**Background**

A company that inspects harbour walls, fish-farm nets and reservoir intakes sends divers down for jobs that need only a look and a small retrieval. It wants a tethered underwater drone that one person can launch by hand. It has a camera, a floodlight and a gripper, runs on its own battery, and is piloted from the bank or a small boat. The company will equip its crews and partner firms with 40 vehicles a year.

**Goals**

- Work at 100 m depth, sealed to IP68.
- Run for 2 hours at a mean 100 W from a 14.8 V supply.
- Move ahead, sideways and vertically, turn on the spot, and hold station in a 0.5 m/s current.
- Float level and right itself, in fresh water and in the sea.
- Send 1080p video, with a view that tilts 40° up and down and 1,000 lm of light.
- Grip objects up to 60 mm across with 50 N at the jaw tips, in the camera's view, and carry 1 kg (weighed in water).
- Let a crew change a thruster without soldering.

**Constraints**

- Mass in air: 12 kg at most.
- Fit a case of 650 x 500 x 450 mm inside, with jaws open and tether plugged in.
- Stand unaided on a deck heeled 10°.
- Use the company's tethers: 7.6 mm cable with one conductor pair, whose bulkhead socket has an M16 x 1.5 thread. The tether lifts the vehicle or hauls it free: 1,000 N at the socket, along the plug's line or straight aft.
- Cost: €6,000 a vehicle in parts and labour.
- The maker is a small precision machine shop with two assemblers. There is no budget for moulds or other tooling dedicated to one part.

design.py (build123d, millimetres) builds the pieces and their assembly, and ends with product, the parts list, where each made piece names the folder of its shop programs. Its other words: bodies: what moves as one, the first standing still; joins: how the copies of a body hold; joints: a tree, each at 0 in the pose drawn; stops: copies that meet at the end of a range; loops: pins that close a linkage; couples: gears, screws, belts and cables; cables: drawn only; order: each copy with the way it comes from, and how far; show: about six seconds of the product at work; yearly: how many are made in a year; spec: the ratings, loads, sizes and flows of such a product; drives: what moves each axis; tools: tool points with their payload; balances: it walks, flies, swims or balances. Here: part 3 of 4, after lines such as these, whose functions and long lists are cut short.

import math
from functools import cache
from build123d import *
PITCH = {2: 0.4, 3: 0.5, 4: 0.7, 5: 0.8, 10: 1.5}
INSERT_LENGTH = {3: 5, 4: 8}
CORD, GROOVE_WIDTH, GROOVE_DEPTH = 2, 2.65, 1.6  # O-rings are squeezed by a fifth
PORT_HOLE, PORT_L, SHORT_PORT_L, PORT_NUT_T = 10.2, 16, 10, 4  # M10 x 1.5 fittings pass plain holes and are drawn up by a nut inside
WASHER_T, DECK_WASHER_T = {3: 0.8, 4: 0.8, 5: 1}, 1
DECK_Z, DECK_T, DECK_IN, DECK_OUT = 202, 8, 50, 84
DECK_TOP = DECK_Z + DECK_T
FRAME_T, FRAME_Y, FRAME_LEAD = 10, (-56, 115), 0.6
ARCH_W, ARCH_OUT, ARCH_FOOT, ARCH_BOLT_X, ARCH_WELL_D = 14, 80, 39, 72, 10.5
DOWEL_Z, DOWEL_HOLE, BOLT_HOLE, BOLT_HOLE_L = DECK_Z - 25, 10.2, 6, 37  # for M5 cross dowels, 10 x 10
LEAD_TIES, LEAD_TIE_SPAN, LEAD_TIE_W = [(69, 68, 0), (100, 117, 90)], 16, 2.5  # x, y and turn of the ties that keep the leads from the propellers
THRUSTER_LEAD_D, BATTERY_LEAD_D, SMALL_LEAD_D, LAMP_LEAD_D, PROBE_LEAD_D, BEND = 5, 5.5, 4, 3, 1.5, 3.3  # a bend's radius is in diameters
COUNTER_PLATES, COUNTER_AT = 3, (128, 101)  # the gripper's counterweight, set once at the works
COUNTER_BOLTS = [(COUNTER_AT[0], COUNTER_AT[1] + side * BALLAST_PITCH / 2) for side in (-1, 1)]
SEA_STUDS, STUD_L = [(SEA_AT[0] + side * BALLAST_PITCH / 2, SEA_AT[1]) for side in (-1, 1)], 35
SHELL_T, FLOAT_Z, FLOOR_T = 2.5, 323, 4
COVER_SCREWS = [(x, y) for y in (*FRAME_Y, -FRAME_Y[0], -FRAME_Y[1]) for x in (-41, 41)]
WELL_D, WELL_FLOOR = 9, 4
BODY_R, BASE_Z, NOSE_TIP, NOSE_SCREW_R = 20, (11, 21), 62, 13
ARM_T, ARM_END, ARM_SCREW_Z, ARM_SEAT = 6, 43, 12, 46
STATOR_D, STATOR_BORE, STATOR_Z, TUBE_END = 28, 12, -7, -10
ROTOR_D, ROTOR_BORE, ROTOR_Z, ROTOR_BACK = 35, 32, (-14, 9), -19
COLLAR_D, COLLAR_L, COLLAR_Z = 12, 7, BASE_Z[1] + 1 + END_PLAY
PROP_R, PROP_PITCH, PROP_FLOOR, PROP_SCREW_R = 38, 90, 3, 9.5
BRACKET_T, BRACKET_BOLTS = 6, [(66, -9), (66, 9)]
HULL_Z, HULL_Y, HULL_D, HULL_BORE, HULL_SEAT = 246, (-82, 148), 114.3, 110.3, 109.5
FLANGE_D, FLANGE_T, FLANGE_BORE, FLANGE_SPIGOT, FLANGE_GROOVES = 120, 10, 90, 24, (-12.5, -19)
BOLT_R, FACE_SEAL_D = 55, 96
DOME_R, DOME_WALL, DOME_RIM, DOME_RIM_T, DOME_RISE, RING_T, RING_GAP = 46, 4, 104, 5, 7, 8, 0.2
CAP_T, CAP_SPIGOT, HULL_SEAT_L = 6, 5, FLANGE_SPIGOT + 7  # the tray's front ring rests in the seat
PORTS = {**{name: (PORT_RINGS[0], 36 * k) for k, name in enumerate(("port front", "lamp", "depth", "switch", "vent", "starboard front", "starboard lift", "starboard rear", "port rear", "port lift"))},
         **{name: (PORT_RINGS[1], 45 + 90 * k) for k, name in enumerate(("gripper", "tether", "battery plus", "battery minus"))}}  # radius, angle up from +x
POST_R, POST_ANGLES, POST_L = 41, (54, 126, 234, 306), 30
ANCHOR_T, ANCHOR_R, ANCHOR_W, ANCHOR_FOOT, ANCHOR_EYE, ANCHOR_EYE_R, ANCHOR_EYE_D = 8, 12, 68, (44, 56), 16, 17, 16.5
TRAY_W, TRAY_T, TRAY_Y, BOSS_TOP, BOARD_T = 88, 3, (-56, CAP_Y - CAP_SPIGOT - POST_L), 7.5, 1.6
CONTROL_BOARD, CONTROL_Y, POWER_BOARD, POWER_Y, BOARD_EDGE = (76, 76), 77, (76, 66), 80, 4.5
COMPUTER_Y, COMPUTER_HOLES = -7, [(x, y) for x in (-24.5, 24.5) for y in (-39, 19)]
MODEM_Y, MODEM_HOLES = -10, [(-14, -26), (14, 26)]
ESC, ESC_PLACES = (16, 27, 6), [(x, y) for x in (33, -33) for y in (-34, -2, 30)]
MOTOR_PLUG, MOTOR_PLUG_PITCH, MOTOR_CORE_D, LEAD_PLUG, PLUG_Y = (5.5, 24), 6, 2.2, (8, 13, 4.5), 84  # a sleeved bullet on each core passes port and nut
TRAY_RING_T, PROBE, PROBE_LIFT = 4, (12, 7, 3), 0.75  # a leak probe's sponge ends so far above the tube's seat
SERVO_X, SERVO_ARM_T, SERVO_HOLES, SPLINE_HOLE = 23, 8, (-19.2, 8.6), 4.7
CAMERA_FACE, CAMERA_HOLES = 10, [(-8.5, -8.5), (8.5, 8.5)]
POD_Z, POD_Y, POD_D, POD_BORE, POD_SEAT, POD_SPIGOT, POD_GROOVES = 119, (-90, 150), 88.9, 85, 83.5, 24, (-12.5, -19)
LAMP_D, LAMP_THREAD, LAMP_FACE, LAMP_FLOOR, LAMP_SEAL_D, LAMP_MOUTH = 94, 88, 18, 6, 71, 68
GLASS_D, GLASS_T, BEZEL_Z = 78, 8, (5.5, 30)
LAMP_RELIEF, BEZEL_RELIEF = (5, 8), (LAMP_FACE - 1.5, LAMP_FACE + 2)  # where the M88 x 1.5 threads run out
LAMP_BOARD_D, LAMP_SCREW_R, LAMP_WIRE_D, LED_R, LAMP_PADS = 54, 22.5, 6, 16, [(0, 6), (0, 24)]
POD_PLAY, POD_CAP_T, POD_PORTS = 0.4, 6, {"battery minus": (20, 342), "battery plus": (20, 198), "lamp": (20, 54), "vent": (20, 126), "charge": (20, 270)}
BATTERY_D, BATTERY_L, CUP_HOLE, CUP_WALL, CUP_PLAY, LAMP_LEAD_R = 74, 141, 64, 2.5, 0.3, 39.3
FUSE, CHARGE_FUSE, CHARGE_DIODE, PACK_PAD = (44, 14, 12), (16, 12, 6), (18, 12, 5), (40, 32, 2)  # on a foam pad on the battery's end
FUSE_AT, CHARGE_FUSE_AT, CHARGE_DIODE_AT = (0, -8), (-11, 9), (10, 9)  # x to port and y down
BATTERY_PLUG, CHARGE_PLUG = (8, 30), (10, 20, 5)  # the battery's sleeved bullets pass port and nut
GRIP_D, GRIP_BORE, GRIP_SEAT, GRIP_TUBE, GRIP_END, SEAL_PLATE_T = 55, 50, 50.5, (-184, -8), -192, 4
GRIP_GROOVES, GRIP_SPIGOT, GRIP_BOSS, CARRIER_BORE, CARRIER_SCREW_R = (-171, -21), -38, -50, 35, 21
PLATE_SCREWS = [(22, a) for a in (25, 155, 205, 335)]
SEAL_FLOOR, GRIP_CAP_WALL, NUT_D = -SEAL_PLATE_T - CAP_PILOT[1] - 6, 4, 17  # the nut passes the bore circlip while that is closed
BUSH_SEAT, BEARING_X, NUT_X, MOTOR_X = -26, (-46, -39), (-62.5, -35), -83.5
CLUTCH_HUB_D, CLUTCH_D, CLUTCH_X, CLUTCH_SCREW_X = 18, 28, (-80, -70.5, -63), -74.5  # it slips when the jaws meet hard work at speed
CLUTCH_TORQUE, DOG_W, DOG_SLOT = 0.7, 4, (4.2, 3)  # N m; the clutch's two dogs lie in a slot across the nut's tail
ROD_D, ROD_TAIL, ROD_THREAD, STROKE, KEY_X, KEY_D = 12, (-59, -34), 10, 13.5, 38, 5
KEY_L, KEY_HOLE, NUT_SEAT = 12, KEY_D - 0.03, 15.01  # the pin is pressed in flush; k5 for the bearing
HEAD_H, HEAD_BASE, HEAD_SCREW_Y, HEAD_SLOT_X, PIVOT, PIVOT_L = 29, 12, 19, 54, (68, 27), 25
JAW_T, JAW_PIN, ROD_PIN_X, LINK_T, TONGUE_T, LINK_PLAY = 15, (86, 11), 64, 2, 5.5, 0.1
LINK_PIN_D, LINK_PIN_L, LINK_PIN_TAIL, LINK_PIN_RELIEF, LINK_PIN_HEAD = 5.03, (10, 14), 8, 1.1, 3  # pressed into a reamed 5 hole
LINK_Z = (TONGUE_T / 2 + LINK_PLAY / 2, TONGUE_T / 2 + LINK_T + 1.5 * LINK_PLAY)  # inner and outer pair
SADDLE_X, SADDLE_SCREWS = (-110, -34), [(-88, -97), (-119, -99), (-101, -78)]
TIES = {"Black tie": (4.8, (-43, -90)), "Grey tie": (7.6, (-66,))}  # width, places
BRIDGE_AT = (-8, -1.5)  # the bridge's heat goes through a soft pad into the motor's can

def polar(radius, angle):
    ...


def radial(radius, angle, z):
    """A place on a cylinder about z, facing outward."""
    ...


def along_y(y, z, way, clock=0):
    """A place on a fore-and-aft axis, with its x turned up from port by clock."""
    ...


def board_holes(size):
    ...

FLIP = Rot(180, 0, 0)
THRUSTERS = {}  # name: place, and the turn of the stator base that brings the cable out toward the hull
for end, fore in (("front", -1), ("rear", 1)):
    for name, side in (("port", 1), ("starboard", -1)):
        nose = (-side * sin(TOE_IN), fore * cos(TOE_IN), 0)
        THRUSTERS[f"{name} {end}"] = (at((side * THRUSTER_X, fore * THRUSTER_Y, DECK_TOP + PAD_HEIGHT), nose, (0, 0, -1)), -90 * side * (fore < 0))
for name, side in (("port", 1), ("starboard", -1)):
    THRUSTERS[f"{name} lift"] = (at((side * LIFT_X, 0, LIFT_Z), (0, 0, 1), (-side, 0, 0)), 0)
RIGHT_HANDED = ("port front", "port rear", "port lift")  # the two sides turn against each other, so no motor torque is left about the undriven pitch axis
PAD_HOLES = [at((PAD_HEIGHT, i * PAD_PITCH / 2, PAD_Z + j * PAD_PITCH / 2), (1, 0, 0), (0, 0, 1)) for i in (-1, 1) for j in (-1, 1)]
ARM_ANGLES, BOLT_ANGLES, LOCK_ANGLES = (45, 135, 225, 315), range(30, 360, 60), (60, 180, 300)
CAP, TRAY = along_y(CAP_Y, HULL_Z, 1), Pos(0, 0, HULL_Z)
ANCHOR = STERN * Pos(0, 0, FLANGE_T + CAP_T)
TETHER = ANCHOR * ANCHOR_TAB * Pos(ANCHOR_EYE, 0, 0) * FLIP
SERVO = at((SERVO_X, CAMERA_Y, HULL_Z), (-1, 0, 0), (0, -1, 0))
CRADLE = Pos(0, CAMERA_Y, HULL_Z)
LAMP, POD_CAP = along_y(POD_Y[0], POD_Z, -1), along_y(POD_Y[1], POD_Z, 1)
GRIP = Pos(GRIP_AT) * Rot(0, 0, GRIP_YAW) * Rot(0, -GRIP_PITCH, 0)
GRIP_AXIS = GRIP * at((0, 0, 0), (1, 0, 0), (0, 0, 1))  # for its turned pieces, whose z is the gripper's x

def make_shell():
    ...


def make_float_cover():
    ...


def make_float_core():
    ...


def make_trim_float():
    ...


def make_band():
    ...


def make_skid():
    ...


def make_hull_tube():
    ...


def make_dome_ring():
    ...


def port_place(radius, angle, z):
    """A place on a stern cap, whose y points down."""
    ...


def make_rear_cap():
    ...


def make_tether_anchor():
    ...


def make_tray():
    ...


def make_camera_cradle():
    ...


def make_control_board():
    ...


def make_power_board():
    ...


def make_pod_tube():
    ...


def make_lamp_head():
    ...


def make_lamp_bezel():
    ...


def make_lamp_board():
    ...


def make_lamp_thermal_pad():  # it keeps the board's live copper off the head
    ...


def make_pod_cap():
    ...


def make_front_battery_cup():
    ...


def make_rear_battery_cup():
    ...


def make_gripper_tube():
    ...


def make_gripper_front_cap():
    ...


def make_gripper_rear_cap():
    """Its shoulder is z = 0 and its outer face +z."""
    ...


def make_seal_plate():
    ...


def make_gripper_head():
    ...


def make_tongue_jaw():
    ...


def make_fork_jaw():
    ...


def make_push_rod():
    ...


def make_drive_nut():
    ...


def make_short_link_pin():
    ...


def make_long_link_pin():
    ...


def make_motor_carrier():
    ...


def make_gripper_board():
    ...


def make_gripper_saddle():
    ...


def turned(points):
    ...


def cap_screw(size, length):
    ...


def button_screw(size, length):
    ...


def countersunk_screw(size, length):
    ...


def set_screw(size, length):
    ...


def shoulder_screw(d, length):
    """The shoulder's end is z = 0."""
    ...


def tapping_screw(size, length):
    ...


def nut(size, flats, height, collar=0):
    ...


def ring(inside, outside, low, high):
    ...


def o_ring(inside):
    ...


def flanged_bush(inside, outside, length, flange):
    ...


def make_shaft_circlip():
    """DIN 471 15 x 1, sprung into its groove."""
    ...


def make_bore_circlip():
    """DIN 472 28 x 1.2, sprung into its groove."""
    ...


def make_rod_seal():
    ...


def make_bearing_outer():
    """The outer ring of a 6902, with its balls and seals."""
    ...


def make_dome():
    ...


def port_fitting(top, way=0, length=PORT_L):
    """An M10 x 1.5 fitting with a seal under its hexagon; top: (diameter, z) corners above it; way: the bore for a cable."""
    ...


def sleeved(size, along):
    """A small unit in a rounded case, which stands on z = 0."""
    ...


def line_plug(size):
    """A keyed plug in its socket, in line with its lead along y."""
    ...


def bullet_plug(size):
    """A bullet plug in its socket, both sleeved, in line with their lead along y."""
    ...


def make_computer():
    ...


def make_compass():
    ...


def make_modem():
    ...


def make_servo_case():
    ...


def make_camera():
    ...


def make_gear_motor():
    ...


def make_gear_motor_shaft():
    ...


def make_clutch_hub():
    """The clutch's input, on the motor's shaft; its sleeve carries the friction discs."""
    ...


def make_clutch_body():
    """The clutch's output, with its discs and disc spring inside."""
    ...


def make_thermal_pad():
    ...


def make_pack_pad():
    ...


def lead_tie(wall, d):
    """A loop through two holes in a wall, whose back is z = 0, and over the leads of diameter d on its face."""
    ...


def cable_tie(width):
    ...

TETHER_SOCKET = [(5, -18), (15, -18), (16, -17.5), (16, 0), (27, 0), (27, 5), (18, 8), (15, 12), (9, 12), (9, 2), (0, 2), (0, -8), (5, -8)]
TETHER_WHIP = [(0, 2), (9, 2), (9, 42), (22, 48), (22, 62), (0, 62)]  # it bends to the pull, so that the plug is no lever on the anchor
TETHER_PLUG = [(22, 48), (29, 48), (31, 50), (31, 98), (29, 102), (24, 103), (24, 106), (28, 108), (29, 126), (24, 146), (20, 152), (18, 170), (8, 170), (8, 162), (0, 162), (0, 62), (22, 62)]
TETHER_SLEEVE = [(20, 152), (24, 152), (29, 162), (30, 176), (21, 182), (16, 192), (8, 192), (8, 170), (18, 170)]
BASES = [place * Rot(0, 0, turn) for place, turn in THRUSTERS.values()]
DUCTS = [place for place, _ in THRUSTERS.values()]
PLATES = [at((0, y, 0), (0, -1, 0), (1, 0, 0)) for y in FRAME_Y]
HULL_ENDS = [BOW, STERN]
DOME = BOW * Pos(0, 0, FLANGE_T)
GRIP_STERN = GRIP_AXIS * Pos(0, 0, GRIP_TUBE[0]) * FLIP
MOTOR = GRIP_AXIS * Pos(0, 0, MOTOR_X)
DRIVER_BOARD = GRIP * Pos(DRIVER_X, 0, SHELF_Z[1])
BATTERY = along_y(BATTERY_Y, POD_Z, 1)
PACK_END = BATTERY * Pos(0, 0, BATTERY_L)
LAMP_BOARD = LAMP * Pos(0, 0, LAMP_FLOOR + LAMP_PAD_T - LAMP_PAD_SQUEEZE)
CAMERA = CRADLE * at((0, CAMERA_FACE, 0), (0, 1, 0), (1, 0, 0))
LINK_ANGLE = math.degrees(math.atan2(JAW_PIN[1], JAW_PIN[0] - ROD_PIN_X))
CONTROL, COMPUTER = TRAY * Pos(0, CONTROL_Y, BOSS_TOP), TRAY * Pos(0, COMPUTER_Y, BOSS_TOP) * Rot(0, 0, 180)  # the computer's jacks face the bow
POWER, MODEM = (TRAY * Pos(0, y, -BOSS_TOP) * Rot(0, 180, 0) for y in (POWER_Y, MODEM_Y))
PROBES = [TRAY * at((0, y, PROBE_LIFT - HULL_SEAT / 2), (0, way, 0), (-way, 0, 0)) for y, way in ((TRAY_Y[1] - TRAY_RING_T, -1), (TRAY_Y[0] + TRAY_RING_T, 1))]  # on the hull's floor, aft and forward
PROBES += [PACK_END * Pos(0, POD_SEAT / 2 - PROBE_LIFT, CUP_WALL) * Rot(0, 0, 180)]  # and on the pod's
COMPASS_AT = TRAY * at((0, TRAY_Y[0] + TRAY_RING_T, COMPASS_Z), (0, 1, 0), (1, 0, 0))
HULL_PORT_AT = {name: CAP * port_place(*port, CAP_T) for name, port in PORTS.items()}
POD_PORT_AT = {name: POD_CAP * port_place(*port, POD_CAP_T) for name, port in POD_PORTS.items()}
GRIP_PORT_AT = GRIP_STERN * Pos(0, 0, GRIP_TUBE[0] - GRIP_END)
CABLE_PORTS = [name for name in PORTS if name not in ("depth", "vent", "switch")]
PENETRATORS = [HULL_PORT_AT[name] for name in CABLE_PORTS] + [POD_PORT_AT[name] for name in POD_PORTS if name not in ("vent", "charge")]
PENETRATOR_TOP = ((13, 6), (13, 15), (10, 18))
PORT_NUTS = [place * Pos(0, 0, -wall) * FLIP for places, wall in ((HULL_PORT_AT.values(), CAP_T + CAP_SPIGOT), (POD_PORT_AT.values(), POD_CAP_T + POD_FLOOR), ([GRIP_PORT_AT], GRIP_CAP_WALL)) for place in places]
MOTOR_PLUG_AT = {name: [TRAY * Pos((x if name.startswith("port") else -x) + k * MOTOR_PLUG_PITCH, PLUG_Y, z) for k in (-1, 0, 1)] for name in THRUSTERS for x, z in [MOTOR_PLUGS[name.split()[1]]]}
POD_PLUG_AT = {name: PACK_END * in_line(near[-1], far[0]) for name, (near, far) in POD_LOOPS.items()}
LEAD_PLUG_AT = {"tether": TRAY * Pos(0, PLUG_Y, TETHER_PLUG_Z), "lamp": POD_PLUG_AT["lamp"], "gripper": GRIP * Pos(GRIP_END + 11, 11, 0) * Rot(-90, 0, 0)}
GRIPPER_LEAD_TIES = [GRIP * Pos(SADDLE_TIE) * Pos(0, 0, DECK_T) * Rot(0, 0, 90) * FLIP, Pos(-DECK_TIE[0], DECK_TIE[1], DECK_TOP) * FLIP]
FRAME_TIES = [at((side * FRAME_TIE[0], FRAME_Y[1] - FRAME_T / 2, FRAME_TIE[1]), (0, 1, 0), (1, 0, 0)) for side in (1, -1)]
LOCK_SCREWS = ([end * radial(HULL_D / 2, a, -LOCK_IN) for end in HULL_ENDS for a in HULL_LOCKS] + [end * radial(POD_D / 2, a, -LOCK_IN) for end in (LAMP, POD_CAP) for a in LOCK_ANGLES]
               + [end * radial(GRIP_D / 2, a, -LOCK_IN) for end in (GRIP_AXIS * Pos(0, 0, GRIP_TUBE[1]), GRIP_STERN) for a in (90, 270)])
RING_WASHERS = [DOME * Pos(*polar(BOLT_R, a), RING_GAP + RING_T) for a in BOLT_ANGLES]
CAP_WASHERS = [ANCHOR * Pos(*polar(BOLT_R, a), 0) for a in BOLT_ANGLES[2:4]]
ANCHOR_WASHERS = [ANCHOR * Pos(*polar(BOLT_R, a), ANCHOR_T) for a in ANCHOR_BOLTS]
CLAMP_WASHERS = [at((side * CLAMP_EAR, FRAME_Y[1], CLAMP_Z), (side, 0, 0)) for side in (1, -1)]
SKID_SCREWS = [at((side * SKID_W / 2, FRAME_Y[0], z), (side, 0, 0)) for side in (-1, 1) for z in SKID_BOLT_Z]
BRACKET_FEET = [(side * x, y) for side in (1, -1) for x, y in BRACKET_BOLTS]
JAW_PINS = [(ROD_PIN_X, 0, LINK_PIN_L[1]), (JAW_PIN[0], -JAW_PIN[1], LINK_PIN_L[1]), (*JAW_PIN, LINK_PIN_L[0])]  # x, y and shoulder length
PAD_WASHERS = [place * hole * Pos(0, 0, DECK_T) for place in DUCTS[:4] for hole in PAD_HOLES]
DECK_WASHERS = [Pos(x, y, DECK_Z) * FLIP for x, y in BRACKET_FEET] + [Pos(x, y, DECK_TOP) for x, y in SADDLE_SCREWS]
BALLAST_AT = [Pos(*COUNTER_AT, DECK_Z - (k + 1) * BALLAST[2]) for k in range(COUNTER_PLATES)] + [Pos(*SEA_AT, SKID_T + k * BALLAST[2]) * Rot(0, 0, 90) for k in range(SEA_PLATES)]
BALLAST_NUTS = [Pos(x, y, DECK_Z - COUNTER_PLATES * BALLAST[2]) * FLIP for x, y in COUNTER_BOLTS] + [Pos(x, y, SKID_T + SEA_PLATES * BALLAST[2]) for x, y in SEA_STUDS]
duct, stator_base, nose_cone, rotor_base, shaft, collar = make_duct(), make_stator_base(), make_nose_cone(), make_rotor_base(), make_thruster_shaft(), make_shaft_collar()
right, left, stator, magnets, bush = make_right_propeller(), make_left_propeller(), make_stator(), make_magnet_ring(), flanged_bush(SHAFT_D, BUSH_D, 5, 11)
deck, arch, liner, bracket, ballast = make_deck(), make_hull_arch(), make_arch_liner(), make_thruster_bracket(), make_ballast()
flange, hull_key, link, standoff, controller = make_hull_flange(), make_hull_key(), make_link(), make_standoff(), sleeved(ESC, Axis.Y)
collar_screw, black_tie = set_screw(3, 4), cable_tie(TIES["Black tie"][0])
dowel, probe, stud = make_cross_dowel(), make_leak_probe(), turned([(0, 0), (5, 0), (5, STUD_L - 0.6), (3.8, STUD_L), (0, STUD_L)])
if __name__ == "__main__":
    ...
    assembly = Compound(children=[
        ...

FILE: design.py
        *[plate * Pos(side * ARCH_BOLT_X, DOWEL_Z, 0) * dowel for plate in PLATES for side in (-1, 1)],  # Cross dowel
        CLAMP_WASHERS[0] * Pos(0, 0, WASHER_T[5]) * cap_screw(5, 80),  # Clamp screw-1
        CLAMP_WASHERS[1] * Pos(0, 0, WASHER_T[5]) * nut(5, 8, 4.7, 1.5),  # Clamp nut-1
        *[place * ballast for place in BALLAST_AT],  # Ballast
        *[Pos(x, y, DECK_TOP) * button_screw(5, 35) for x, y in COUNTER_BOLTS],  # Ballast screw
        *[Pos(x, y, 0) * stud for x, y in SEA_STUDS],  # Ballast stud
        *[place * nut(5, 8, 4.7, 1.5) for place in BALLAST_NUTS],  # Ballast nut
        *[Pos(side * x, y, DECK_Z) * Rot(0, 0, turn) * lead_tie(DECK_T, THRUSTER_LEAD_D) for side in (1, -1) for x, y, turn in LEAD_TIES],  # Lead tie
        *[place * lead_tie(DECK_T, SMALL_LEAD_D) for place in GRIPPER_LEAD_TIES],  # Gripper lead tie
        *[place * lead_tie(FRAME_T, BATTERY_LEAD_D) for place in FRAME_TIES],  # Frame tie
        Pos(0, 0, 0) * make_skid(),  # Skid-1
        *[place * button_screw(5, 16) for place in SKID_SCREWS],  # Skid screw
        Pos(0, 0, 0) * make_shell(),  # Shell-1
        Pos(0, 0, FLOAT_Z) * make_float_core(),  # Float core-1
        Pos(0, 0, FLOAT_Z - FLOOR_T) * make_trim_float(),  # Trim float-1
        Pos(0, 0, FLOAT_Z) * make_float_cover(),  # Float cover-1
        Pos(0, 0, FLOAT_Z) * make_band(),  # Band-1
        *[Pos(x, y, FLOAT_Z + WELL_FLOOR) * cap_screw(4, 16) for x, y in COVER_SCREWS],  # Cover screw
        *[place * ring(4, 5, -INSERT_LENGTH[4], 0) for place in [Pos(x, y, FLOAT_Z - FLOOR_T * (y in FRAME_Y)) for x, y in COVER_SCREWS]
          + [Pos(x, y, DECK_TOP) * FLIP for x, y in BRACKET_FEET] + [Pos(x, y, DECK_Z) for x, y in SADDLE_SCREWS]],  # M4 insert
        *[place * ring(4.3, 12, 0, DECK_WASHER_T) for place in DECK_WASHERS],  # Deck washer
        *[place * Pos(0, 0, DECK_WASHER_T) * button_screw(4, 16) for place in DECK_WASHERS],  # Deck screw, thread lock
        *[Pos(0, 0, DECK_TOP) * Rot(0, 0, turn) * bracket for turn in (0, 180)],  # Thruster bracket
        *[place * duct for place in DUCTS],  # Duct
        *[place * hole * ring(3, 4, -INSERT_LENGTH[3], 0) for place in DUCTS for hole in PAD_HOLES],  # M3 insert
        *[place * ring(3.2, 9, 0, WASHER_T[3]) for place in PAD_WASHERS],  # Pad washer

        *[place * Pos(0, 0, WASHER_T[3]) * button_screw(3, 14) for place in PAD_WASHERS],  # Pad screw, thread lock
        *[place * hole * Pos(0, 0, BRACKET_T) * button_screw(3, 12) for place in DUCTS[4:] for hole in PAD_HOLES],  # Bracket screw, thread lock
        *[place * stator_base for place in BASES],  # Stator base
        *[place * radial(ARM_SEAT, a, ARM_SCREW_Z) * tapping_screw(2.9, 13) for place in BASES for a in ARM_ANGLES],  # Arm screw
        *[place * seat * bush for place in BASES for seat in (Pos(0, 0, BASE_Z[1]), Pos(0, 0, TUBE_END) * FLIP)],  # Thruster bush
        *[place * stator for place in BASES],  # Thruster stator
        *[place * magnets for place in BASES],  # Thruster rotor
        *[place * rotor_base for place in BASES],  # Rotor base
        *[place * shaft for place in BASES],  # Thruster shaft
        *[place * Pos(0, 0, COLLAR_Z) * collar for place in BASES],  # Shaft collar
        *[place * radial(6, 180, COLLAR_Z + COLLAR_L / 2) * collar_screw for place in BASES],  # Collar screw, thread lock
        *[place * right for name, place in zip(THRUSTERS, BASES) if name in RIGHT_HANDED],  # Right propeller
        *[place * left for name, place in zip(THRUSTERS, BASES) if name not in RIGHT_HANDED],  # Left propeller
        *[place * Pos(side * PROP_SCREW_R, 0, ROTOR_BACK - PROP_FLOOR) * FLIP * button_screw(3, 8) for place in BASES for side in (-1, 1)],  # Propeller screw, thread lock
        *[place * nose_cone for place in BASES],  # Nose cone
        *[place * Pos(0, side * NOSE_SCREW_R, BASE_Z[1] + 4) * tapping_screw(2.9, 13) for place in BASES for side in (-1, 1)],  # Nose screw
        along_y(HULL_Y[0], HULL_Z, 1) * make_hull_tube(),  # Hull tube-1
        *[end * flange for end in HULL_ENDS],  # Hull flange
        *[end * Pos(0, 0, z) * o_ring(106) for end in HULL_ENDS for z in FLANGE_GROOVES],  # Hull O-ring
        *[end * Pos(0, 0, FLANGE_T - GROOVE_DEPTH / 2) * o_ring(FACE_SEAL_D - CORD) for end in HULL_ENDS],  # Face O-ring
        *[place * button_screw(3, 6) for place in LOCK_SCREWS],  # Lock screw
        DOME * make_dome(),  # Dome-1
        DOME * Pos(0, 0, RING_GAP) * make_dome_ring(),  # Dome ring-1
        CAP * make_rear_cap(),  # Rear cap-1
        *[place * ring(3.2, 9, 0, WASHER_T[3]) for place in RING_WASHERS + CAP_WASHERS + ANCHOR_WASHERS],  # Hull washer
        *[place * Pos(0, 0, WASHER_T[3]) * cap_screw(3, 14) for place in RING_WASHERS],  # Dome screw
        *[place * Pos(0, 0, WASHER_T[3]) * cap_screw(3, 12) for place in CAP_WASHERS],  # Cap screw
        *[place * Pos(0, 0, WASHER_T[3]) * cap_screw(3, 20) for place in ANCHOR_WASHERS],  # Anchor screw
        *[place * port_fitting(PENETRATOR_TOP, 6.4) for place in PENETRATORS],  # Penetrator
        GRIP_PORT_AT * port_fitting(PENETRATOR_TOP, 6.4, SHORT_PORT_L),  # Short penetrator-1
        *[ports["vent"] * port_fitting(((12, 6), (12, 9), (11, 10))) for ports in (HULL_PORT_AT, POD_PORT_AT)],  # Vent plug
        HULL_PORT_AT["depth"] * port_fitting(((11, 6), (11, 8), (6, 9))),  # Depth sensor-1
        HULL_PORT_AT["switch"] * port_fitting(((10, 7), (13, 7), (13, 19), (11, 20))),  # Main switch-1
        POD_PORT_AT["charge"] * port_fitting(((11, 6), (11, 7), (13, 7), (13, 21), (11, 22))),  # Charging socket-1
        *[place * nut(10, 14, PORT_NUT_T) for place in PORT_NUTS],  # Port nut
        ANCHOR * make_tether_anchor(),  # Tether anchor-1
        TETHER * turned(TETHER_SOCKET),  # Tether socket-1
        TETHER * Pos(0, 0, -ANCHOR_T) * FLIP * nut(16, 24, 8),  # Socket nut-1
        TETHER * turned(TETHER_WHIP),  # Tether whip-1
        TETHER * turned(TETHER_PLUG),  # Tether plug-1
        TETHER * turned(TETHER_SLEEVE),  # Tether sleeve-1
        *[CAP * port_place(POST_R, a, -CAP_SPIGOT) * FLIP * standoff for a in POST_ANGLES],  # Standoff
        TRAY * make_tray(),  # Tray-1
        *[CAP * port_place(POST_R, a, -CAP_SPIGOT - POST_L - TRAY_RING_T) * FLIP * cap_screw(3, 8) for a in POST_ANGLES],  # Tray screw
        CONTROL * make_control_board(),  # Control board-1
        POWER * make_power_board(),  # Power board-1
        COMPUTER * make_computer(),  # Computer-1
        MODEM * make_modem(),  # Tether modem-1
        *[TRAY * Pos(x, y, -TRAY_T / 2) * FLIP * controller for x, y in ESC_PLACES],  # Motor controller
        *[side * Pos(*hole, BOARD_T) * tapping_screw(2.9, 9.5) for side, size in ((CONTROL, CONTROL_BOARD), (POWER, POWER_BOARD)) for hole in board_holes(size)],  # Board screw
        *[place * tapping_screw(2.2, 6.5) for place in [COMPUTER * Pos(*hole, BOARD_T) for hole in COMPUTER_HOLES] + [MODEM * Pos(*hole, BOARD_T) for hole in MODEM_HOLES]
          + [CAMERA * Pos(*hole, 1.6) for hole in CAMERA_HOLES]],  # Module screw
        *[SERVO * Pos(x, 0, 2.5) * tapping_screw(2.2, 9.5) for x in SERVO_HOLES],  # Servo screw
        *[place * probe for place in PROBES],  # Leak probe
        COMPASS_AT * make_compass(),  # Compass-1
        *[place * bullet_plug(MOTOR_PLUG) for places in MOTOR_PLUG_AT.values() for place in places],  # Motor plug
        *[place * line_plug(LEAD_PLUG) for place in LEAD_PLUG_AT.values()],  # Lead plug
        SERVO * make_servo_case(),  # Tilt servo-1
        SERVO * turned([(0, 8.8), (4.8, 8.8), (4.8, 13.8), (2, 13.8), (2, 9.8), (0, 9.8)]),  # Servo spline-1
        CRADLE * make_camera_cradle(),  # Camera cradle-1
        SERVO * Pos(0, 0, 15.3) * cap_screw(2, 5),  # Spline screw-1
        CAMERA * make_camera(),  # Camera-1
        along_y(POD_Y[0], POD_Z, 1) * make_pod_tube(),  # Pod tube-1
        LAMP * make_lamp_head(),  # Lamp head-1
        LAMP * Pos(0, 0, LAMP_FLOOR) * make_lamp_thermal_pad(),  # Lamp thermal pad-1
        LAMP_BOARD * make_lamp_board(),  # Lamp board-1
        *[LAMP_BOARD * Pos(side * LAMP_SCREW_R, 0, BOARD_T) * button_screw(3, 6) for side in (-1, 1)],  # Lamp screw
        LAMP * Pos(0, 0, LAMP_FACE - GROOVE_DEPTH / 2) * o_ring(LAMP_SEAL_D - CORD),  # Glass O-ring-1
        LAMP * Pos(0, 0, LAMP_FACE) * turned([(0, 0), (GLASS_D, 0), (GLASS_D, GLASS_T), (0, GLASS_T)]),  # Lamp glass-1
        LAMP * make_lamp_bezel(),  # Lamp bezel-1
        POD_CAP * make_pod_cap(),  # Pod cap-1
        *[end * Pos(0, 0, z) * o_ring(80) for end in (LAMP, POD_CAP) for z in POD_GROOVES],  # Pod O-ring
        BATTERY * turned([(0, 0), (BATTERY_D - 4, 0), (BATTERY_D, 2), (BATTERY_D, BATTERY_L - 2), (BATTERY_D - 4, BATTERY_L), (0, BATTERY_L)]),  # Battery-1
        BATTERY * Rot(0, 0, 180) * make_front_battery_cup(),  # Front battery cup-1
        PACK_END * FLIP * make_rear_battery_cup(),  # Rear battery cup-1
        PACK_END * make_pack_pad(),  # Pack pad-1
        PACK_END * Pos(*FUSE_AT, PACK_PAD[2]) * sleeved(FUSE, Axis.X),  # Main fuse-1
        PACK_END * Pos(*CHARGE_FUSE_AT, PACK_PAD[2]) * sleeved(CHARGE_FUSE, Axis.X),  # Charge fuse-1
        PACK_END * Pos(*CHARGE_DIODE_AT, PACK_PAD[2]) * sleeved(CHARGE_DIODE, Axis.X),  # Charge diode-1
        *[POD_PLUG_AT[name] * bullet_plug(BATTERY_PLUG) for name in ("battery plus", "battery minus")],  # Battery plug
        POD_PLUG_AT["charge"] * line_plug(CHARGE_PLUG),  # Charge plug-1
        GRIP_AXIS * Pos(0, 0, GRIP_TUBE[0]) * make_gripper_tube(),  # Gripper tube-1
        GRIP_AXIS * make_gripper_front_cap(),  # Gripper front cap-1
        GRIP_STERN * make_gripper_rear_cap(),  # Gripper rear cap-1
        *[GRIP_AXIS * Pos(0, 0, x) * o_ring(47) for x in GRIP_GROOVES],  # Gripper O-ring
        GRIP_AXIS * Pos(0, 0, SEAL_FLOOR) * make_rod_seal(),  # Rod seal-1
        GRIP_AXIS * Pos(0, 0, BUSH_SEAT) * FLIP * flanged_bush(ROD_D, 14, 15, 20),  # Rod bush-1
        GRIP_AXIS * make_seal_plate(),  # Seal plate-1
        *[GRIP_AXIS * Pos(*polar(*screw), 0) * cap_screw(3, 10) for screw in PLATE_SCREWS],  # Plate screw
        GRIP * make_gripper_head(),  # Gripper head-1
        *[GRIP_AXIS * Pos(0, side * HEAD_SCREW_Y, -SEAL_PLATE_T + 0.1) * FLIP * screw for screw in [countersunk_screw(4, 12)] for side in (-1, 1)],  # Head screw
        GRIP * Pos(KEY_X, 0, HEAD_H / 2 - KEY_L) * turned([(0, 0), (KEY_D - 1, 0), (KEY_D, 0.5), (KEY_D, KEY_L - 0.5), (KEY_D - 1, KEY_L), (0, KEY_L)]),  # Key pin-1
        GRIP_AXIS * make_push_rod(),  # Push rod-1
        GRIP_AXIS * make_drive_nut(),  # Drive nut-1
        GRIP_AXIS * make_clutch_hub(),  # Clutch hub-1
        GRIP_AXIS * make_clutch_body(),  # Clutch body-1
        GRIP_AXIS * radial(8, 0, CLUTCH_SCREW_X) * set_screw(4, 5),  # Clutch screw, thread lock-1
        GRIP_AXIS * Pos(0, 0, BEARING_X[0]) * ring(15, 19.2, 0, 7),  # Nut bearing inner-1
        GRIP_AXIS * Pos(0, 0, BEARING_X[0]) * make_bearing_outer(),  # Nut bearing outer-1
        GRIP_AXIS * Pos(0, 0, BEARING_X[1]) * make_shaft_circlip(),  # Nut circlip-1
        GRIP_AXIS * Pos(0, 0, BEARING_X[0] - 1.2) * make_bore_circlip(),  # Bore circlip-1
        GRIP_AXIS * make_motor_carrier(),  # Motor carrier-1
        *[MOTOR * Pos(*polar(CARRIER_SCREW_R, a), 0) * FLIP * cap_screw(3, 50) for a in LOCK_ANGLES],  # Carrier screw, thread lock
        DRIVER_BOARD * make_gripper_board(),  # Gripper board-1
        DRIVER_BOARD * Pos(BRIDGE_AT) * make_thermal_pad(),  # Thermal pad-1
        MOTOR * make_gear_motor(),  # Gear motor-1
        MOTOR * make_gear_motor_shaft(),  # Gear motor shaft-1
        *[MOTOR * Pos(*polar(14, a), 4) * cap_screw(3, 10) for a in ARM_ANGLES],  # Motor screw, thread lock
        GRIP * make_tongue_jaw(),  # Tongue jaw-1
        GRIP * make_fork_jaw(),  # Fork jaw-1
        *[GRIP * Pos(PIVOT[0], side * PIVOT[1], -HEAD_H / 2) * shoulder_screw(6, PIVOT_L) for side in (1, -1)],  # Pivot screw
        *[place * nut(5, 8, 4.7, 1.5) for place in [GRIP * Pos(PIVOT[0], side * PIVOT[1], -HEAD_H / 2) * FLIP for side in (1, -1)]],  # Pivot nut
        *[GRIP * Pos(ROD_PIN_X, 0, z) * Rot(0, 0, side * LINK_ANGLE) * link for side, level in zip((1, -1), LINK_Z) for z in (level, -level - LINK_T)],  # Link
        *[GRIP * Pos(x, y, length / 2) * FLIP * make_long_link_pin() for x, y, length in JAW_PINS[:2]],  # Long link pin
        *[GRIP * Pos(x, y, length / 2) * FLIP * make_short_link_pin() for x, y, length in JAW_PINS[2:]],  # Short link pin
        *[GRIP * Pos(x, y, length / 2) * ring(4.3, 9, 0, WASHER_T[4]) for x, y, length in JAW_PINS],  # Link washer
        *[GRIP * Pos(x, y, length / 2 + WASHER_T[4]) * nut(4, 7, 3.2, 1.8) for x, y, length in JAW_PINS],  # Link nut
        GRIP * make_gripper_saddle(),  # Gripper saddle-1
        *[GRIP * Pos(x, 0, 0) * black_tie for x in TIES["Black tie"][1]],  # Black tie
        GRIP * Pos(TIES["Grey tie"][1][0], 0, 0) * cable_tie(TIES["Grey tie"][0]),  # Grey tie-1
    ])


# The product


def made(folder, material, finish, **more):
    return {"folder": folder, "material": material, "finish": finish, **more}


def bought(name, material, finish, grams=None, **more):
    return {"bought": name, "material": material, "finish": finish, **({"grams": grams} if grams else {}), **more}


def a4(name, **more):
    return bought(name, "stainless steel 316", "stainless steel", **more)


def thread(male, d, start, end, pitch=None):
    start, end = [[0, 0, p] if isinstance(p, (int, float)) else list(p) for p in (start, end)]
    return {"male": male, "d": d, "pitch": pitch or PITCH[d], "from": start, "to": end}


def seal(inside):
    return bought(f"ORING {inside}x{CORD}", "rubber NBR", "black rubber")


def copies(name, *numbers):
    return [f"{name}-{n}" for n in numbers or (1,)]


def run(name, first, count):
    return copies(name, *range(first, first + count))


def point(place, *local):
    return [round(v, 3) for v in (place * Pos(*local or (0, 0, 0))).position]


def way(place, *local):
    return [round(v, 5) for v in (place * Pos(*local or (0, 0, 1))).position - place.position]


def put(names, source=None, travel=20, **more):
    names = [n if n[0] == "@" or n[-1].isdigit() else f"{n}-1" for n in ([names] if isinstance(names, str) else names)]
    return {"put": names, **({"from": source, "travel": travel} if source else {}), **more}


def group(name, *steps):
    return {"group": name, "steps": list(steps)}


ALUMINIUM, STAINLESS, BLACK, BRIGHT, ORANGE = "aluminium 6061-T6", "stainless steel 316", "black anodised", "aluminium", "#ff4416 plastic"
THRUSTER_MOTOR = "flooded brushless outrunner motor 2816, 16 V 200 W, potted, sensorless"
GEAR_MOTOR = "planetary gear motor 36 mm, 12 V, 300 rpm, 0.6 N m, with suppression capacitors"
SLIP_CLUTCH = f"miniature friction slip clutch {CLUTCH_D} mm, bore 8, set to {CLUTCH_TORQUE} N m both ways, with two output dogs"
LEAD_TIE = "UV-stable nylon strap tie, 2.5 wide, 80 N, tail cut off"
TILT_SERVO = "hobby servo micro 13 g, metal gears, 0.18 N m, with potentiometer"
CONNECTOR = "underwater tether connector, 2-pole, with aramid termination, 1000 N"
PORT_THREAD = [thread(True, 10, 0, -PORT_L)]
UP, DOWN, AFT, AHEAD = [0, 0, 1], [0, 0, -1], [0, 1, 0], [0, -1, 0]
GRIP_OUT, GRIP_IN, GRIP_UP, GRIP_DOWN = way(GRIP, 1, 0, 0), way(GRIP, -1, 0, 0), way(GRIP, 0, 0, 1), way(GRIP, 0, 0, -1)
NUT_TURN = STROKE / PITCH[ROD_THREAD] * 360

pieces = {
    "Front frame": made("front_frame", "HDPE", "black plastic"),
    "Rear frame": made("rear_frame", "HDPE", "black plastic"),
    "Deck": made("deck", "HDPE", "black plastic"),
    "Hull arch": made("hull_arch", "PA12", ORANGE),
    "Arch liner": made("arch_liner", "rubber EPDM", "black rubber"),
    "Hull key": made("hull_key", "aluminium 5052-H32", BLACK),
    "Skid": made("skid", "aluminium 5052-H32", BLACK),
    "Ballast": made("ballast", STAINLESS, "stainless steel"),
    "Shell": made("shell", "PA12", ORANGE),
    "Float core": made("float_core", "foam", "cream plastic"),  # both floats: closed-cell PVC, 200 kg/m3, which crushes at 50 bar
    "Trim float": made("trim_float", "foam", "cream plastic"),
    "Float cover": made("float_cover", "PA12", ORANGE),
    "Band": made("band", "rubber EPDM", "black rubber"),
    "Thruster bracket": made("thruster_bracket", "PA12", "black plastic"),
    "Duct": made("duct", "PA12", "black plastic"),
    "Stator base": made("stator_base", "PA12", "black plastic"),
    "Nose cone": made("nose_cone", "PA12", "black plastic"),
    "Right propeller": made("right_propeller", "PA12", "black plastic"),
    "Left propeller": made("left_propeller", "PA12", "black plastic"),
    "Rotor base": made("rotor_base", ALUMINIUM, BLACK),
    "Thruster shaft": made("thruster_shaft", STAINLESS, "stainless steel"),
    "Shaft collar": made("shaft_collar", STAINLESS, "stainless steel"),
    "Hull tube": made("hull_tube", ALUMINIUM, BLACK),
    "Hull flange": made("hull_flange", ALUMINIUM, BLACK),
    "Dome ring": made("dome_ring", ALUMINIUM, BLACK),
    "Rear cap": made("rear_cap", ALUMINIUM, BLACK),
    "Tether anchor": made("tether_anchor", "aluminium 5052-H32", BLACK),
    "Tray": made("tray", "PA12", "black plastic"),
    "Camera cradle": made("camera_cradle", "PA12", "black plastic"),
    "Control board": made("control_board", "FR4", "green"),
    "Power board": made("power_board", "FR4", "green"),
    "Lamp board": made("lamp_board", "FR4", "white"),
    "Lamp thermal pad": made("lamp_thermal_pad", "silicone", "grey rubber"),  # ceramic-filled sheet, 3 W/mK
    "Gripper board": made("gripper_board", "FR4", "green"),
    "Pod tube": made("pod_tube", ALUMINIUM, BLACK),
    "Pod cap": made("pod_cap", ALUMINIUM, BLACK),
    "Lamp head": made("lamp_head", ALUMINIUM, BRIGHT, threads=[thread(True, LAMP_THREAD, LAMP_RELIEF[1], LAMP_FACE, 1.5)]),
    "Lamp bezel": made("lamp_bezel", ALUMINIUM, BRIGHT, threads=[thread(False, LAMP_THREAD, BEZEL_Z[0], BEZEL_RELIEF[0], 1.5)]),
    "Front battery cup": made("front_battery_cup", "PA12", "black plastic"),
    "Rear battery cup": made("rear_battery_cup", "PA12", "black plastic"),
    "Gripper tube": made("gripper_tube", ALUMINIUM, BRIGHT),
    "Gripper front cap": made("gripper_front_cap", ALUMINIUM, BRIGHT),
    "Gripper rear cap": made("gripper_rear_cap", ALUMINIUM, BRIGHT),
    "Seal plate": made("seal_plate", ALUMINIUM, BRIGHT),
    "Gripper head": made("gripper_head", ALUMINIUM, BRIGHT),
    "Tongue jaw": made("tongue_jaw", ALUMINIUM, BRIGHT),
    "Fork jaw": made("fork_jaw", ALUMINIUM, BRIGHT),
    "Link": made("link", "aluminium 5052-H32", BLACK),
    "Long link pin": made("long_link_pin", STAINLESS, "stainless steel", threads=[thread(True, 4, -LINK_PIN_RELIEF, -LINK_PIN_TAIL)]),
    "Short link pin": made("short_link_pin", STAINLESS, "stainless steel", threads=[thread(True, 4, -LINK_PIN_RELIEF, -LINK_PIN_TAIL)]),
    "Push rod": made("push_rod", STAINLESS, "stainless steel", threads=[thread(True, ROD_THREAD, ROD_TAIL[0], ROD_TAIL[1] - 3)]),
    "Drive nut": made("drive_nut", "phosphor bronze", "bronze", threads=[thread(False, ROD_THREAD, *NUT_X)]),
    "Motor carrier": made("motor_carrier", "PA12", "black plastic"),
    "Gripper saddle": made("gripper_saddle", "PA12", "black plastic"),
    "Thruster stator": bought(THRUSTER_MOTOR, "laminated steel and copper in epoxy", "dark green plastic", 52),
    "Thruster rotor": bought(THRUSTER_MOTOR, "stainless steel ring with coated neodymium magnets", "dark grey steel", 42),
    "Thruster bush": bought("flanged plain bush 5 x 7 x 5, flange 11, plastic, for running in water", "acetal (POM)", "white plastic", 0.22),
    "Dome": bought("optical dome window 92 mm, flange 104, rated 100 m", "acrylic", "clear"),
    "Penetrator": bought("potted cable penetrator M10 x 1.5 with O-ring", ALUMINIUM, BLACK, 9, threads=PORT_THREAD),
    "Short penetrator": bought("potted cable penetrator M10 x 1.5 x 10 with O-ring", ALUMINIUM, BLACK, 8, threads=[thread(True, 10, 0, -SHORT_PORT_L)]),
    "Port nut": bought("bulkhead nut M10 x 1.5, 14 across flats, 4 thick", ALUMINIUM, BLACK, 1, threads=[thread(False, 10, 0, PORT_NUT_T)]),
    "Charging socket": bought("underwater 2-pole bulkhead socket with sealing cap, 10 A, M10 x 1.5 with O-ring", ALUMINIUM, BLACK, 12, threads=PORT_THREAD),
    "Vent plug": bought("vacuum port and pressure relief valve, 0.7 bar, M10 x 1.5 with O-ring", ALUMINIUM, BLACK, 8, threads=PORT_THREAD),
    "Depth sensor": bought("depth sensor 30 bar, I2C, 3.3 V, M10 x 1.5 with O-ring", ALUMINIUM, BLACK, 10, threads=PORT_THREAD),
    "Main switch": bought("underwater rotary switch 30 V 5 A, M10 x 1.5 with O-ring", ALUMINIUM, "red anodised", 14, threads=PORT_THREAD),
    "Tether socket": bought(CONNECTOR, ALUMINIUM, BLACK, 22, threads=[thread(True, 16, 0, -18, 1.5)]),
    "Tether whip": bought(CONNECTOR, "polyurethane", "black plastic", 16),
    "Tether plug": bought(CONNECTOR, "polyurethane", "black plastic", 60),
    "Tether sleeve": bought(CONNECTOR, "polyurethane", "grey plastic", 14),
    "Computer": bought("single-board computer 85 x 56, 5 V 5 W, with camera port and Ethernet", "FR4", "green", 46),
    "Tether modem": bought("power-line Ethernet modem module 60 x 36, 5 V 2 W", "FR4", "blue", 22),
    "Motor controller": bought("sensorless brushless motor controller, 7 to 26 V, 30 A, reversing", "FR4 in heat-shrink sleeve", "blue plastic", 9),
    "Leak probe": bought("leak sensor probe with sponge tip, self-adhesive", "FR4 and sponge", "yellow plastic", 0.5),
    "Compass": bought("three-axis compass module, I2C, 3.3 V, 14 x 10", "FR4", "green", 0.6),
    "Motor plug": bought("bullet plug and socket 3.5 mm, 30 A, in colour-coded sleeves 5.5 across", "gilt brass and heat-shrink sleeve", "yellow plastic", 1.1),
    "Lead plug": bought("keyed in-line plug and socket, 2 to 4 poles, 5 A, with snap-in crimp contacts", "pa66 and tinned brass", "white plastic", 0.6),
    "Charge plug": bought("keyed 2-pole in-line plug and socket, 13 A, with snap-in crimp contacts", "pa66 and tinned brass", "red plastic", 1.8),
    "Battery plug": bought("bullet plug and socket 5.5 mm, 80 A, in shrouds 8 across", "pa66 and gilt brass", "yellow plastic", 5),
    "Main fuse": bought("bolt-down fuse MIDI 60 A 32 V, between ring lugs in a sleeve", "copper in pa66", "black plastic", 12),
    "Charge fuse": bought("mini blade fuse 10 A 32 V, between push-on lugs in a sleeve", "zinc in pa66", "red plastic", 2),
    "Charge diode": bought("ideal-diode module 30 V 12 A, 18 x 12", "FR4 in heat-shrink sleeve", "black plastic", 1.5),
    "Pack pad": bought("double-sided foam tape pad 40 x 32 x 2", "foam", "black rubber", 0.45),
    "Tilt servo": bought(TILT_SERVO, "pa6, glass-filled", "black plastic", 12.7),
    "Servo spline": bought(TILT_SERVO, "brass", "brass", 0.7, threads=[thread(False, 2, 13.8, 9.8)]),
    "Camera": bought("low-light camera module 1080p, 22 x 22, 5 V 1 W", "FR4 and glass", "black plastic", 9),
    "Lamp glass": bought("toughened sight glass disc 78 x 8", "glass", "clear"),
    "Battery": bought("lithium-ion battery 14.8 V 15.6 Ah, 60 A, 74 x 141, with protection board, thermistor and charging lead", "cells in heat-shrink sleeve", "blue plastic", 1150),
    "Gear motor": bought(GEAR_MOTOR, "steel and zinc", "steel", 367, threads=[thread(False, 3, (*polar(14, a), 0), (*polar(14, a), -7)) for a in ARM_ANGLES]),
    "Gear motor shaft": bought(GEAR_MOTOR, "steel C45", "steel", 11),
    "Clutch hub": bought(SLIP_CLUTCH, "steel C45", "blackened steel", 16, threads=[thread(False, 4, (CLUTCH_HUB_D / 2, 0, CLUTCH_SCREW_X), (4, 0, CLUTCH_SCREW_X))]),
    "Clutch body": bought(SLIP_CLUTCH, "steel and friction discs", "blackened steel", 24),
    "Thermal pad": bought("self-adhesive thermal pad 10 x 6 x 2.5, 3 W/mK", "silicone", "grey rubber", 0.35),
    "Rod seal": bought("hydraulic rod seal 12 x 20 x 5, polyurethane u-cup, 400 bar", "polyurethane 93 shore a", "blue", 0.97),
    "Rod bush": bought("flanged plain bush 12 x 14 x 15, flange 20, plastic", "filled pa6 with solid lubricant", "dark grey plastic", 1.1),
    "Nut bearing inner": {"bought": "BEARING 6902"},
    "Nut bearing outer": {"bought": "BEARING 6902"},
    "Nut circlip": bought("shaft circlip DIN 471 15 x 1, groove 14.3 x 1.1", "spring steel", "blackened spring steel", 0.7),
    "Bore circlip": bought("bore circlip DIN 472 28 x 1.2, groove 29.4 x 1.3", "spring steel", "blackened spring steel", 1.8),
    "Black tie": bought("UV-stable nylon strap tie, 4.8 wide, 220 N, tail cut off", "pa66", "black plastic", 1.75, flexible=True),
    "Grey tie": bought("heavy nylon strap tie, 7.6 wide, 540 N, tail cut off", "pa66", "grey plastic", 4, flexible=True),
    **{name: bought(LEAD_TIE, "pa66", "black plastic", 0.25, flexible=True) for name in ("Lead tie", "Gripper lead tie")},
    "Frame tie": bought("releasable UV-stable nylon strap tie, 2.5 wide, 80 N", "pa66", "black plastic", 0.3, flexible=True),
    "Standoff": bought("male-female hexagon standoff M3 x 30 + 6, 5.5 across flats, brass", "brass", "brass", 6.7, threads=[thread(True, 3, -0.75, -6), thread(False, 3, POST_L, POST_L - 6)]),
    "Pivot screw": a4("shoulder screw 6 x 25, M5, A4", threads=[thread(True, 5, 0, -8)]),
    "Hull washer": a4("large washer ISO7093 M3, 9 x 0.8, A4"),
    "Pad washer": a4("large washer ISO7093 M3, 9 x 0.8, A4"),
    "Deck washer": a4("large washer ISO7093 M4, 12 x 1, A4"),
    "Cross dowel": a4("cross dowel barrel nut M5, 10 x 10, slotted, A4", threads=[thread(False, 5, (0, -5, 0), (0, 5, 0))]),
    "Hull O-ring": seal(106), "Face O-ring": seal(FACE_SEAL_D - CORD), "Glass O-ring": seal(LAMP_SEAL_D - CORD), "Pod O-ring": seal(80), "Gripper O-ring": seal(47),

    **{name: a4(size) for name, size in {
        "M3 insert": "INSERT M3x5", "M4 insert": "INSERT M4x8", "Frame washer": "ISO7089 M5", "Frame screw, thread lock": "ISO4762 M5x80", "Clamp screw": "ISO4762 M5x80", "Skid screw": "ISO7380 M5x16",
        "Cover screw": "ISO4762 M4x16", "Deck screw, thread lock": "ISO7380 M4x16", "Pad screw, thread lock": "ISO7380 M3x14", "Bracket screw, thread lock": "ISO7380 M3x12", "Arm screw": "TAPPING 2.9x13",
        "Nose screw": "TAPPING 2.9x13", "Collar screw, thread lock": "ISO4026 M3x4", "Propeller screw, thread lock": "ISO7380 M3x8", "Lock screw": "ISO7380 M3x6", "Dome screw": "ISO4762 M3x14",
        "Cap screw": "ISO4762 M3x12", "Anchor screw": "ISO4762 M3x20", "Socket nut": "ISO4035 M16x1.5", "Tray screw": "ISO4762 M3x8", "Board screw": "TAPPING 2.9x9.5",
        "Module screw": "TAPPING 2.2x6.5", "Servo screw": "TAPPING 2.2x9.5", "Spline screw": "ISO4762 M2x5", "Lamp screw": "ISO7380 M3x6", "Plate screw": "ISO4762 M3x10", "Head screw": "ISO10642 M4x12",
        "Key pin": "ISO2338 5x12", "Clutch screw, thread lock": "ISO4026 M4x5", "Carrier screw, thread lock": "ISO4762 M3x50", "Motor screw, thread lock": "ISO4762 M3x10", "Pivot nut": "ISO7040 M5", "Clamp nut": "ISO7040 M5",
        "Ballast screw": "ISO7380 M5x35", "Ballast stud": f"STUD M5x{STUD_L}", "Ballast nut": "ISO7040 M5", "Link washer": "ISO7089 M4", "Link nut": "ISO10511 M4"}.items()},
}

PROPELLERS = {name: f"Right propeller-{[n for n in THRUSTERS if n in RIGHT_HANDED].index(name) + 1}" if name in RIGHT_HANDED
              else f"Left propeller-{[n for n in THRUSTERS if n not in RIGHT_HANDED].index(name) + 1}" for name in THRUSTERS}
bodies = {
    "frame": ["Front frame-1"],
    "camera": ["Servo spline-1", "Camera cradle-1", "Spline screw-1", "Camera-1", *copies("Module screw", 7, 8)],
    "drive nut": ["Drive nut-1", "Clutch hub-1", "Clutch body-1", "Clutch screw, thread lock-1", "Nut bearing inner-1", "Nut circlip-1", "Gear motor shaft-1"],
    "push rod": ["Push rod-1", "Long link pin-1", "Link washer-1", "Link nut-1"],
    "tongue jaw": ["Tongue jaw-1", "Short link pin-1", "Link washer-3", "Link nut-3"],
    "fork jaw": ["Fork jaw-1", "Long link pin-2", "Link washer-2", "Link nut-2"],
    "inner links": copies("Link", 1, 2),
    "outer links": copies("Link", 3, 4),
}
joints = [
    {"name": "camera tilt", "type": "hinge", "on": "frame", "moves": "camera", "at": point(CRADLE), "axis": [1, 0, 0], "range": [-45, 45]},
    {"name": "grip", "type": "hinge", "on": "frame", "moves": "drive nut", "at": point(GRIP, BEARING_X[0], 0, 0), "axis": GRIP_IN, "range": [0, NUT_TURN]},
    {"name": "rod", "type": "slide", "on": "frame", "moves": "push rod", "at": point(GRIP), "axis": GRIP_OUT, "range": [0, STROKE]},
]
loops = []
for name, links, side in (("tongue jaw", "inner links", 1), ("fork jaw", "outer links", -1)):
    joints += [{"name": name, "type": "hinge", "on": "frame", "moves": name, "at": point(GRIP, PIVOT[0], side * PIVOT[1], 0), "axis": way(GRIP, 0, 0, side)},
               {"name": links, "type": "hinge", "on": name, "moves": links, "at": point(GRIP, JAW_PIN[0], side * JAW_PIN[1], 0), "axis": GRIP_UP}]
    loops += [{"between": [links, "push rod"], "at": point(GRIP, ROD_PIN_X, 0, 0), "axis": GRIP_UP}]
drives = [{"joint": "camera tilt", "by": ["Tilt servo-1", "Servo spline-1"], "rated": 0.06, "peak": 0.18, "speed": 60},
          {"joint": "grip", "by": ["Gear motor-1", "Gear motor shaft-1"], "rated": 0.6, "peak": CLUTCH_TORQUE, "speed": 1800}]
GRIPPER_TIES = ["Black tie-1", "Black tie-2", "Grey tie-1"]
M4_HOSTS = copies("Hull arch", 1, 1, 2, 2) + 4 * ["Shell-1"] + copies("Thruster bracket", 1, 1, 2, 2) + 3 * ["Gripper saddle-1"]
joins = [
    ["Band-1", "Float cover-1", "glue"], ["Rear frame-1", "Pod tube-1", "clamp"], ["Key pin-1", "Gripper head-1", "press"], ["Nut bearing inner-1", "Drive nut-1", "press"],
    ["Long link pin-1", "Push rod-1", "press"], ["Long link pin-2", "Fork jaw-1", "press"], ["Short link pin-1", "Tongue jaw-1", "press"], ["Servo spline-1", "Camera cradle-1", "press"],
    ["Rod bush-1", "Gripper front cap-1", "press"],  # plastic bushes are sold oversize and drawn as fitted
    ["Nut circlip-1", "Drive nut-1", "snap"], ["Bore circlip-1", "Gripper front cap-1", "snap"],  # sprung in with pliers
    *[[tie, host, "tie"] for tie in GRIPPER_TIES for host in ("Gripper tube-1", "Gripper saddle-1")],  # straps with a ratchet head
    *[[tie, deck_copy, "tie"] for tie, deck_copy in zip(run("Lead tie", 1, 4), copies("Deck", 1, 1, 2, 2))],
    ["Gripper lead tie-1", "Gripper saddle-1", "tie"], ["Gripper lead tie-2", "Deck-2", "tie"], *[[tie, "Rear frame-1", "tie"] for tie in run("Frame tie", 1, 2)],
    *[[f"Arch liner-{k}", f"Hull arch-{k}", "glue"] for k in (1, 2)],
    *[[f"Arch liner-{k}", "Hull tube-1", "clamp"] for k in (1, 2)],  # the frame screws draw arch and liner down on the hull
    *[[unit, "Tray-1", "glue"] for unit in [*run("Motor controller", 1, 6), *run("Leak probe", 1, 2), "Compass-1"]],  # adhesive tape that peels off
    *[[unit, "Pack pad-1", "glue"] for unit in ("Battery-1", "Main fuse-1", "Charge fuse-1", "Charge diode-1")], ["Leak probe-3", "Rear battery cup-1", "glue"],  # the same tape
    *[[f"{end} battery cup-1", "Battery-1", "glue"] for end in ("Front", "Rear")],  # taped on, with their slots in line
    ["Trim float-1", "Shell-1", "glue"], *[[stud_copy, "Skid-1", "press"] for stud_copy in run("Ballast stud", 1, 2)],
    ["Gripper board-1", "Motor carrier-1", "glue"], ["Thermal pad-1", "Gripper board-1", "glue"],  # two beads of silicone, and the pad's own tack
    *[[f"M4 insert-{k}", host, "press"] for k, host in enumerate(M4_HOSTS, 1)],  # all inserts are knurled and set hot
]
order = []
for k, (name, duct_at, base_at) in enumerate(zip(THRUSTERS, DUCTS, BASES), 1):
    nose, tail, inserts, prop_screws = way(duct_at), way(duct_at, 0, 0, -1), run("M3 insert", 4 * k - 3, 4), run("Propeller screw, thread lock", 2 * k - 1, 2)
    one = lambda piece: f"{piece}-{k}"
    bodies[f"{name} rotor"] = [*map(one, ("Thruster shaft", "Thruster rotor", "Rotor base", "Shaft collar", "Collar screw, thread lock")), PROPELLERS[name], *prop_screws]
    joints.append({"name": f"{name} thruster", "type": "hinge", "on": "frame", "moves": f"{name} rotor", "at": point(duct_at), "axis": nose})
    drives.append({"joint": f"{name} thruster", "by": [one("Thruster stator"), one("Thruster rotor")], "rated": 0.35, "peak": 0.5, "speed": 18000})
    joins += [[one("Thruster stator"), one("Stator base"), "glue"], [one("Thruster rotor"), one("Rotor base"), "glue"], [one("Thruster shaft"), one("Rotor base"), "press"],
              *[[bush_copy, one("Stator base"), "press"] for bush_copy in run("Thruster bush", 2 * k - 1, 2)], *[[insert, one("Duct"), "press"] for insert in inserts]]  # bushes drawn as fitted, inserts set hot
    order += [
        group(f"{name} rotor", put(one("Rotor base")), put(one("Thruster shaft"), nose, 12), put(one("Thruster rotor"), nose, 46), put(PROPELLERS[name], tail, 34), put(prop_screws, tail, 10)),
        group(f"{name} motor", put(one("Stator base")), put(f"Thruster bush-{2 * k - 1}", nose, 6), put(f"Thruster bush-{2 * k}", tail, 6), put(one("Thruster stator"), tail, 42),
              put(f"@{name} rotor", tail, 45), put(one("Shaft collar"), nose, 10), put(one("Collar screw, thread lock"), way(base_at, -1, 0, 0), 6), put(one("Nose cone"), nose, 12),
              put(run("Nose screw", 2 * k - 1, 2), nose, 42)),
        group(f"{name} thruster", put(one("Duct")), put(inserts, way(duct_at, 1, 0, 0), 7), put(f"@{name} motor", nose, 50),
              *[put(f"Arm screw-{4 * k - 3 + n}", way(base_at, *polar(1, a), 0), 18) for n, a in enumerate(ARM_ANGLES)])]


def locked(first, count):
    return [put(f"Lock screw-{n}", way(LOCK_SCREWS[n - 1]), 8) for n in range(first, first + count)]


UNDER_DECK = {"port": [put(run("Ballast screw", 1, 2), UP, 37), *[put(plate, DOWN, 29) for plate in run("Ballast", 1, COUNTER_PLATES)], put(run("Ballast nut", 1, 2), DOWN, 12)],
              "starboard": [put("@saddle", DOWN, 10), put(run("Deck washer", 5, 3), UP, 4), put(run("Deck screw, thread lock", 5, 3), UP, 18)]}
GRIPPER_ON = {"port": [], "starboard": [put("@gripper", GRIP_DOWN, 30), *[put(tie, in_place="tied") for tie in GRIPPER_TIES]]}
order += [
    group("nut", put("Drive nut"), put(["Nut bearing inner", "Nut bearing outer"], GRIP_OUT, 14), put("Nut circlip", GRIP_OUT, 6)),
    group("head", put("Gripper head"), put("Seal plate", GRIP_IN, 6), put(run("Head screw", 1, 2), GRIP_IN, 14)),
    group("gear motor", put(["Gear motor", "Gear motor shaft"]), put("Motor carrier", GRIP_OUT, 78), put(run("Motor screw, thread lock", 1, 4), GRIP_OUT, 54),
          put(["Clutch hub", "Clutch body"], GRIP_OUT, 44), put("Clutch screw, thread lock", GRIP_UP, 24), put("Thermal pad", GRIP_UP, 8), put("Gripper board", GRIP_UP, 8)),
    group("gripper stern", put("Gripper rear cap"), put("Gripper O-ring-1", GRIP_OUT, 8), put("Short penetrator", GRIP_IN, 12), put(f"Port nut-{len(PORT_NUTS)}", GRIP_OUT, 24)),
    group("gripper", put("Gripper front cap"), put("Rod bush", GRIP_IN, 40), put("Rod seal", GRIP_OUT, 10), put("Gripper O-ring-2", GRIP_IN, 32), put("@nut", GRIP_IN, 18),
          put("Bore circlip", GRIP_IN, 36), put("@head", GRIP_OUT, 8), put(run("Plate screw", 1, 4), GRIP_OUT, 12), put("Push rod", GRIP_OUT, 145), put("Key pin", GRIP_UP, 14),
          put("@gear motor", GRIP_IN, 46), put(run("Carrier screw, thread lock", 1, 3), GRIP_IN, 150), put("Gripper tube", GRIP_IN, 175),
          put("Lead plug-3", GRIP_IN, 20), put("@gripper stern", GRIP_IN, 20), *locked(15, 4), put("Fork jaw", way(GRIP, 0, -1, 0), 50), put("Tongue jaw", way(GRIP, 0, 1, 0), 50),
          put(run("Pivot screw", 1, 2), GRIP_UP, 40), put(run("Pivot nut", 1, 2), GRIP_DOWN, 10), put("Link-1", GRIP_UP, 15), put("Link-2", GRIP_DOWN, 15),
          put("Link-3", GRIP_UP, 15), put("Link-4", GRIP_DOWN, 15), put([*run("Long link pin", 1, 2), "Short link pin"], GRIP_DOWN, 30),
          put(run("Link washer", 1, 3), GRIP_UP, 12), put(run("Link nut", 1, 3), GRIP_UP, 12)),
    *[group(f"{side} lift", put(f"Thruster bracket-{k}"), put(run("M4 insert", 7 + 2 * k, 2), DOWN, 10), put(f"@{side} lift thruster", [sign, 0, 0], 10),
            put(run("Bracket screw, thread lock", 4 * k - 3, 4), [-sign, 0, 0], 14)) for k, side, sign in ((1, "port", 1), (2, "starboard", -1))],
    group("saddle", put("Gripper saddle"), put(run("M4 insert", 13, 3), UP, 10)),
    *[group(f"{side} deck", put(f"Deck-{k}"), *UNDER_DECK[side],
            put(f"@{side} front thruster", UP, 10), put(f"@{side} rear thruster", UP, 10),
            *[put(run(piece, 4 * k - 3, 4) + run(piece, 4 * k + 5, 4), DOWN, travel) for piece, travel in (("Pad washer", 4), ("Pad screw, thread lock", 16))],
            put(f"@{side} lift", UP, 10), put(run("Deck washer", 2 * k - 1, 2), DOWN, 4), put(run("Deck screw, thread lock", 2 * k - 1, 2), DOWN, 18), *GRIPPER_ON[side]) for k, side in ((1, "port"), (2, "starboard"))],
    group("lamp", put("Lamp head"), put("Lamp thermal pad", AHEAD, 14), put("Lamp board", AHEAD, 14), put(run("Lamp screw", 1, 2), AHEAD, 20), put("Glass O-ring", AHEAD, 4), put("Lamp glass", AHEAD, 4),
          put("Lamp bezel", AHEAD, 24), put("Pod O-ring-1", AFT, 16), put("Pod O-ring-2", AFT, 10)),
    group("pod stern", put("Pod cap"), put("Pod O-ring-3", AHEAD, 16), put("Pod O-ring-4", AHEAD, 10), put([*run("Penetrator", len(CABLE_PORTS) + 1, 3), "Vent plug-2", "Charging socket"], AFT, 18),
          put(run("Port nut", len(PORTS) + 1, len(POD_PORTS)), AHEAD, 24)),
    group("battery", put("Battery"), put("Front battery cup", AHEAD, 14), put("Rear battery cup", AFT, 14), put("Leak probe-3", path=[[0, 1, 0], [0, 0, 10], [0, 42, 0]]), put("Pack pad", AFT, 44),
          put(["Main fuse", "Charge fuse", "Charge diode"], AFT, 44)),
    group("pod", put("Pod tube"), put("@lamp", AHEAD, 26), *locked(9, 3), put("@battery", AFT, 220)),
    *[group(f"flange {k}", put(f"Hull flange-{k}"), put(f"Hull O-ring-{2 * k - 1}", inward, 16), put(f"Hull O-ring-{2 * k}", inward, 10), put(f"Face O-ring-{k}", outward, 4))
      for k, inward, outward in ((1, AFT, AHEAD), (2, AHEAD, AFT))],
    group("bow", put("@flange 1"), put("Dome", AHEAD, 5), put("Dome ring", AHEAD, 56), put(run("Hull washer", 1, 6), AHEAD, 4), put(run("Dome screw", 1, 6), AHEAD, 16)),
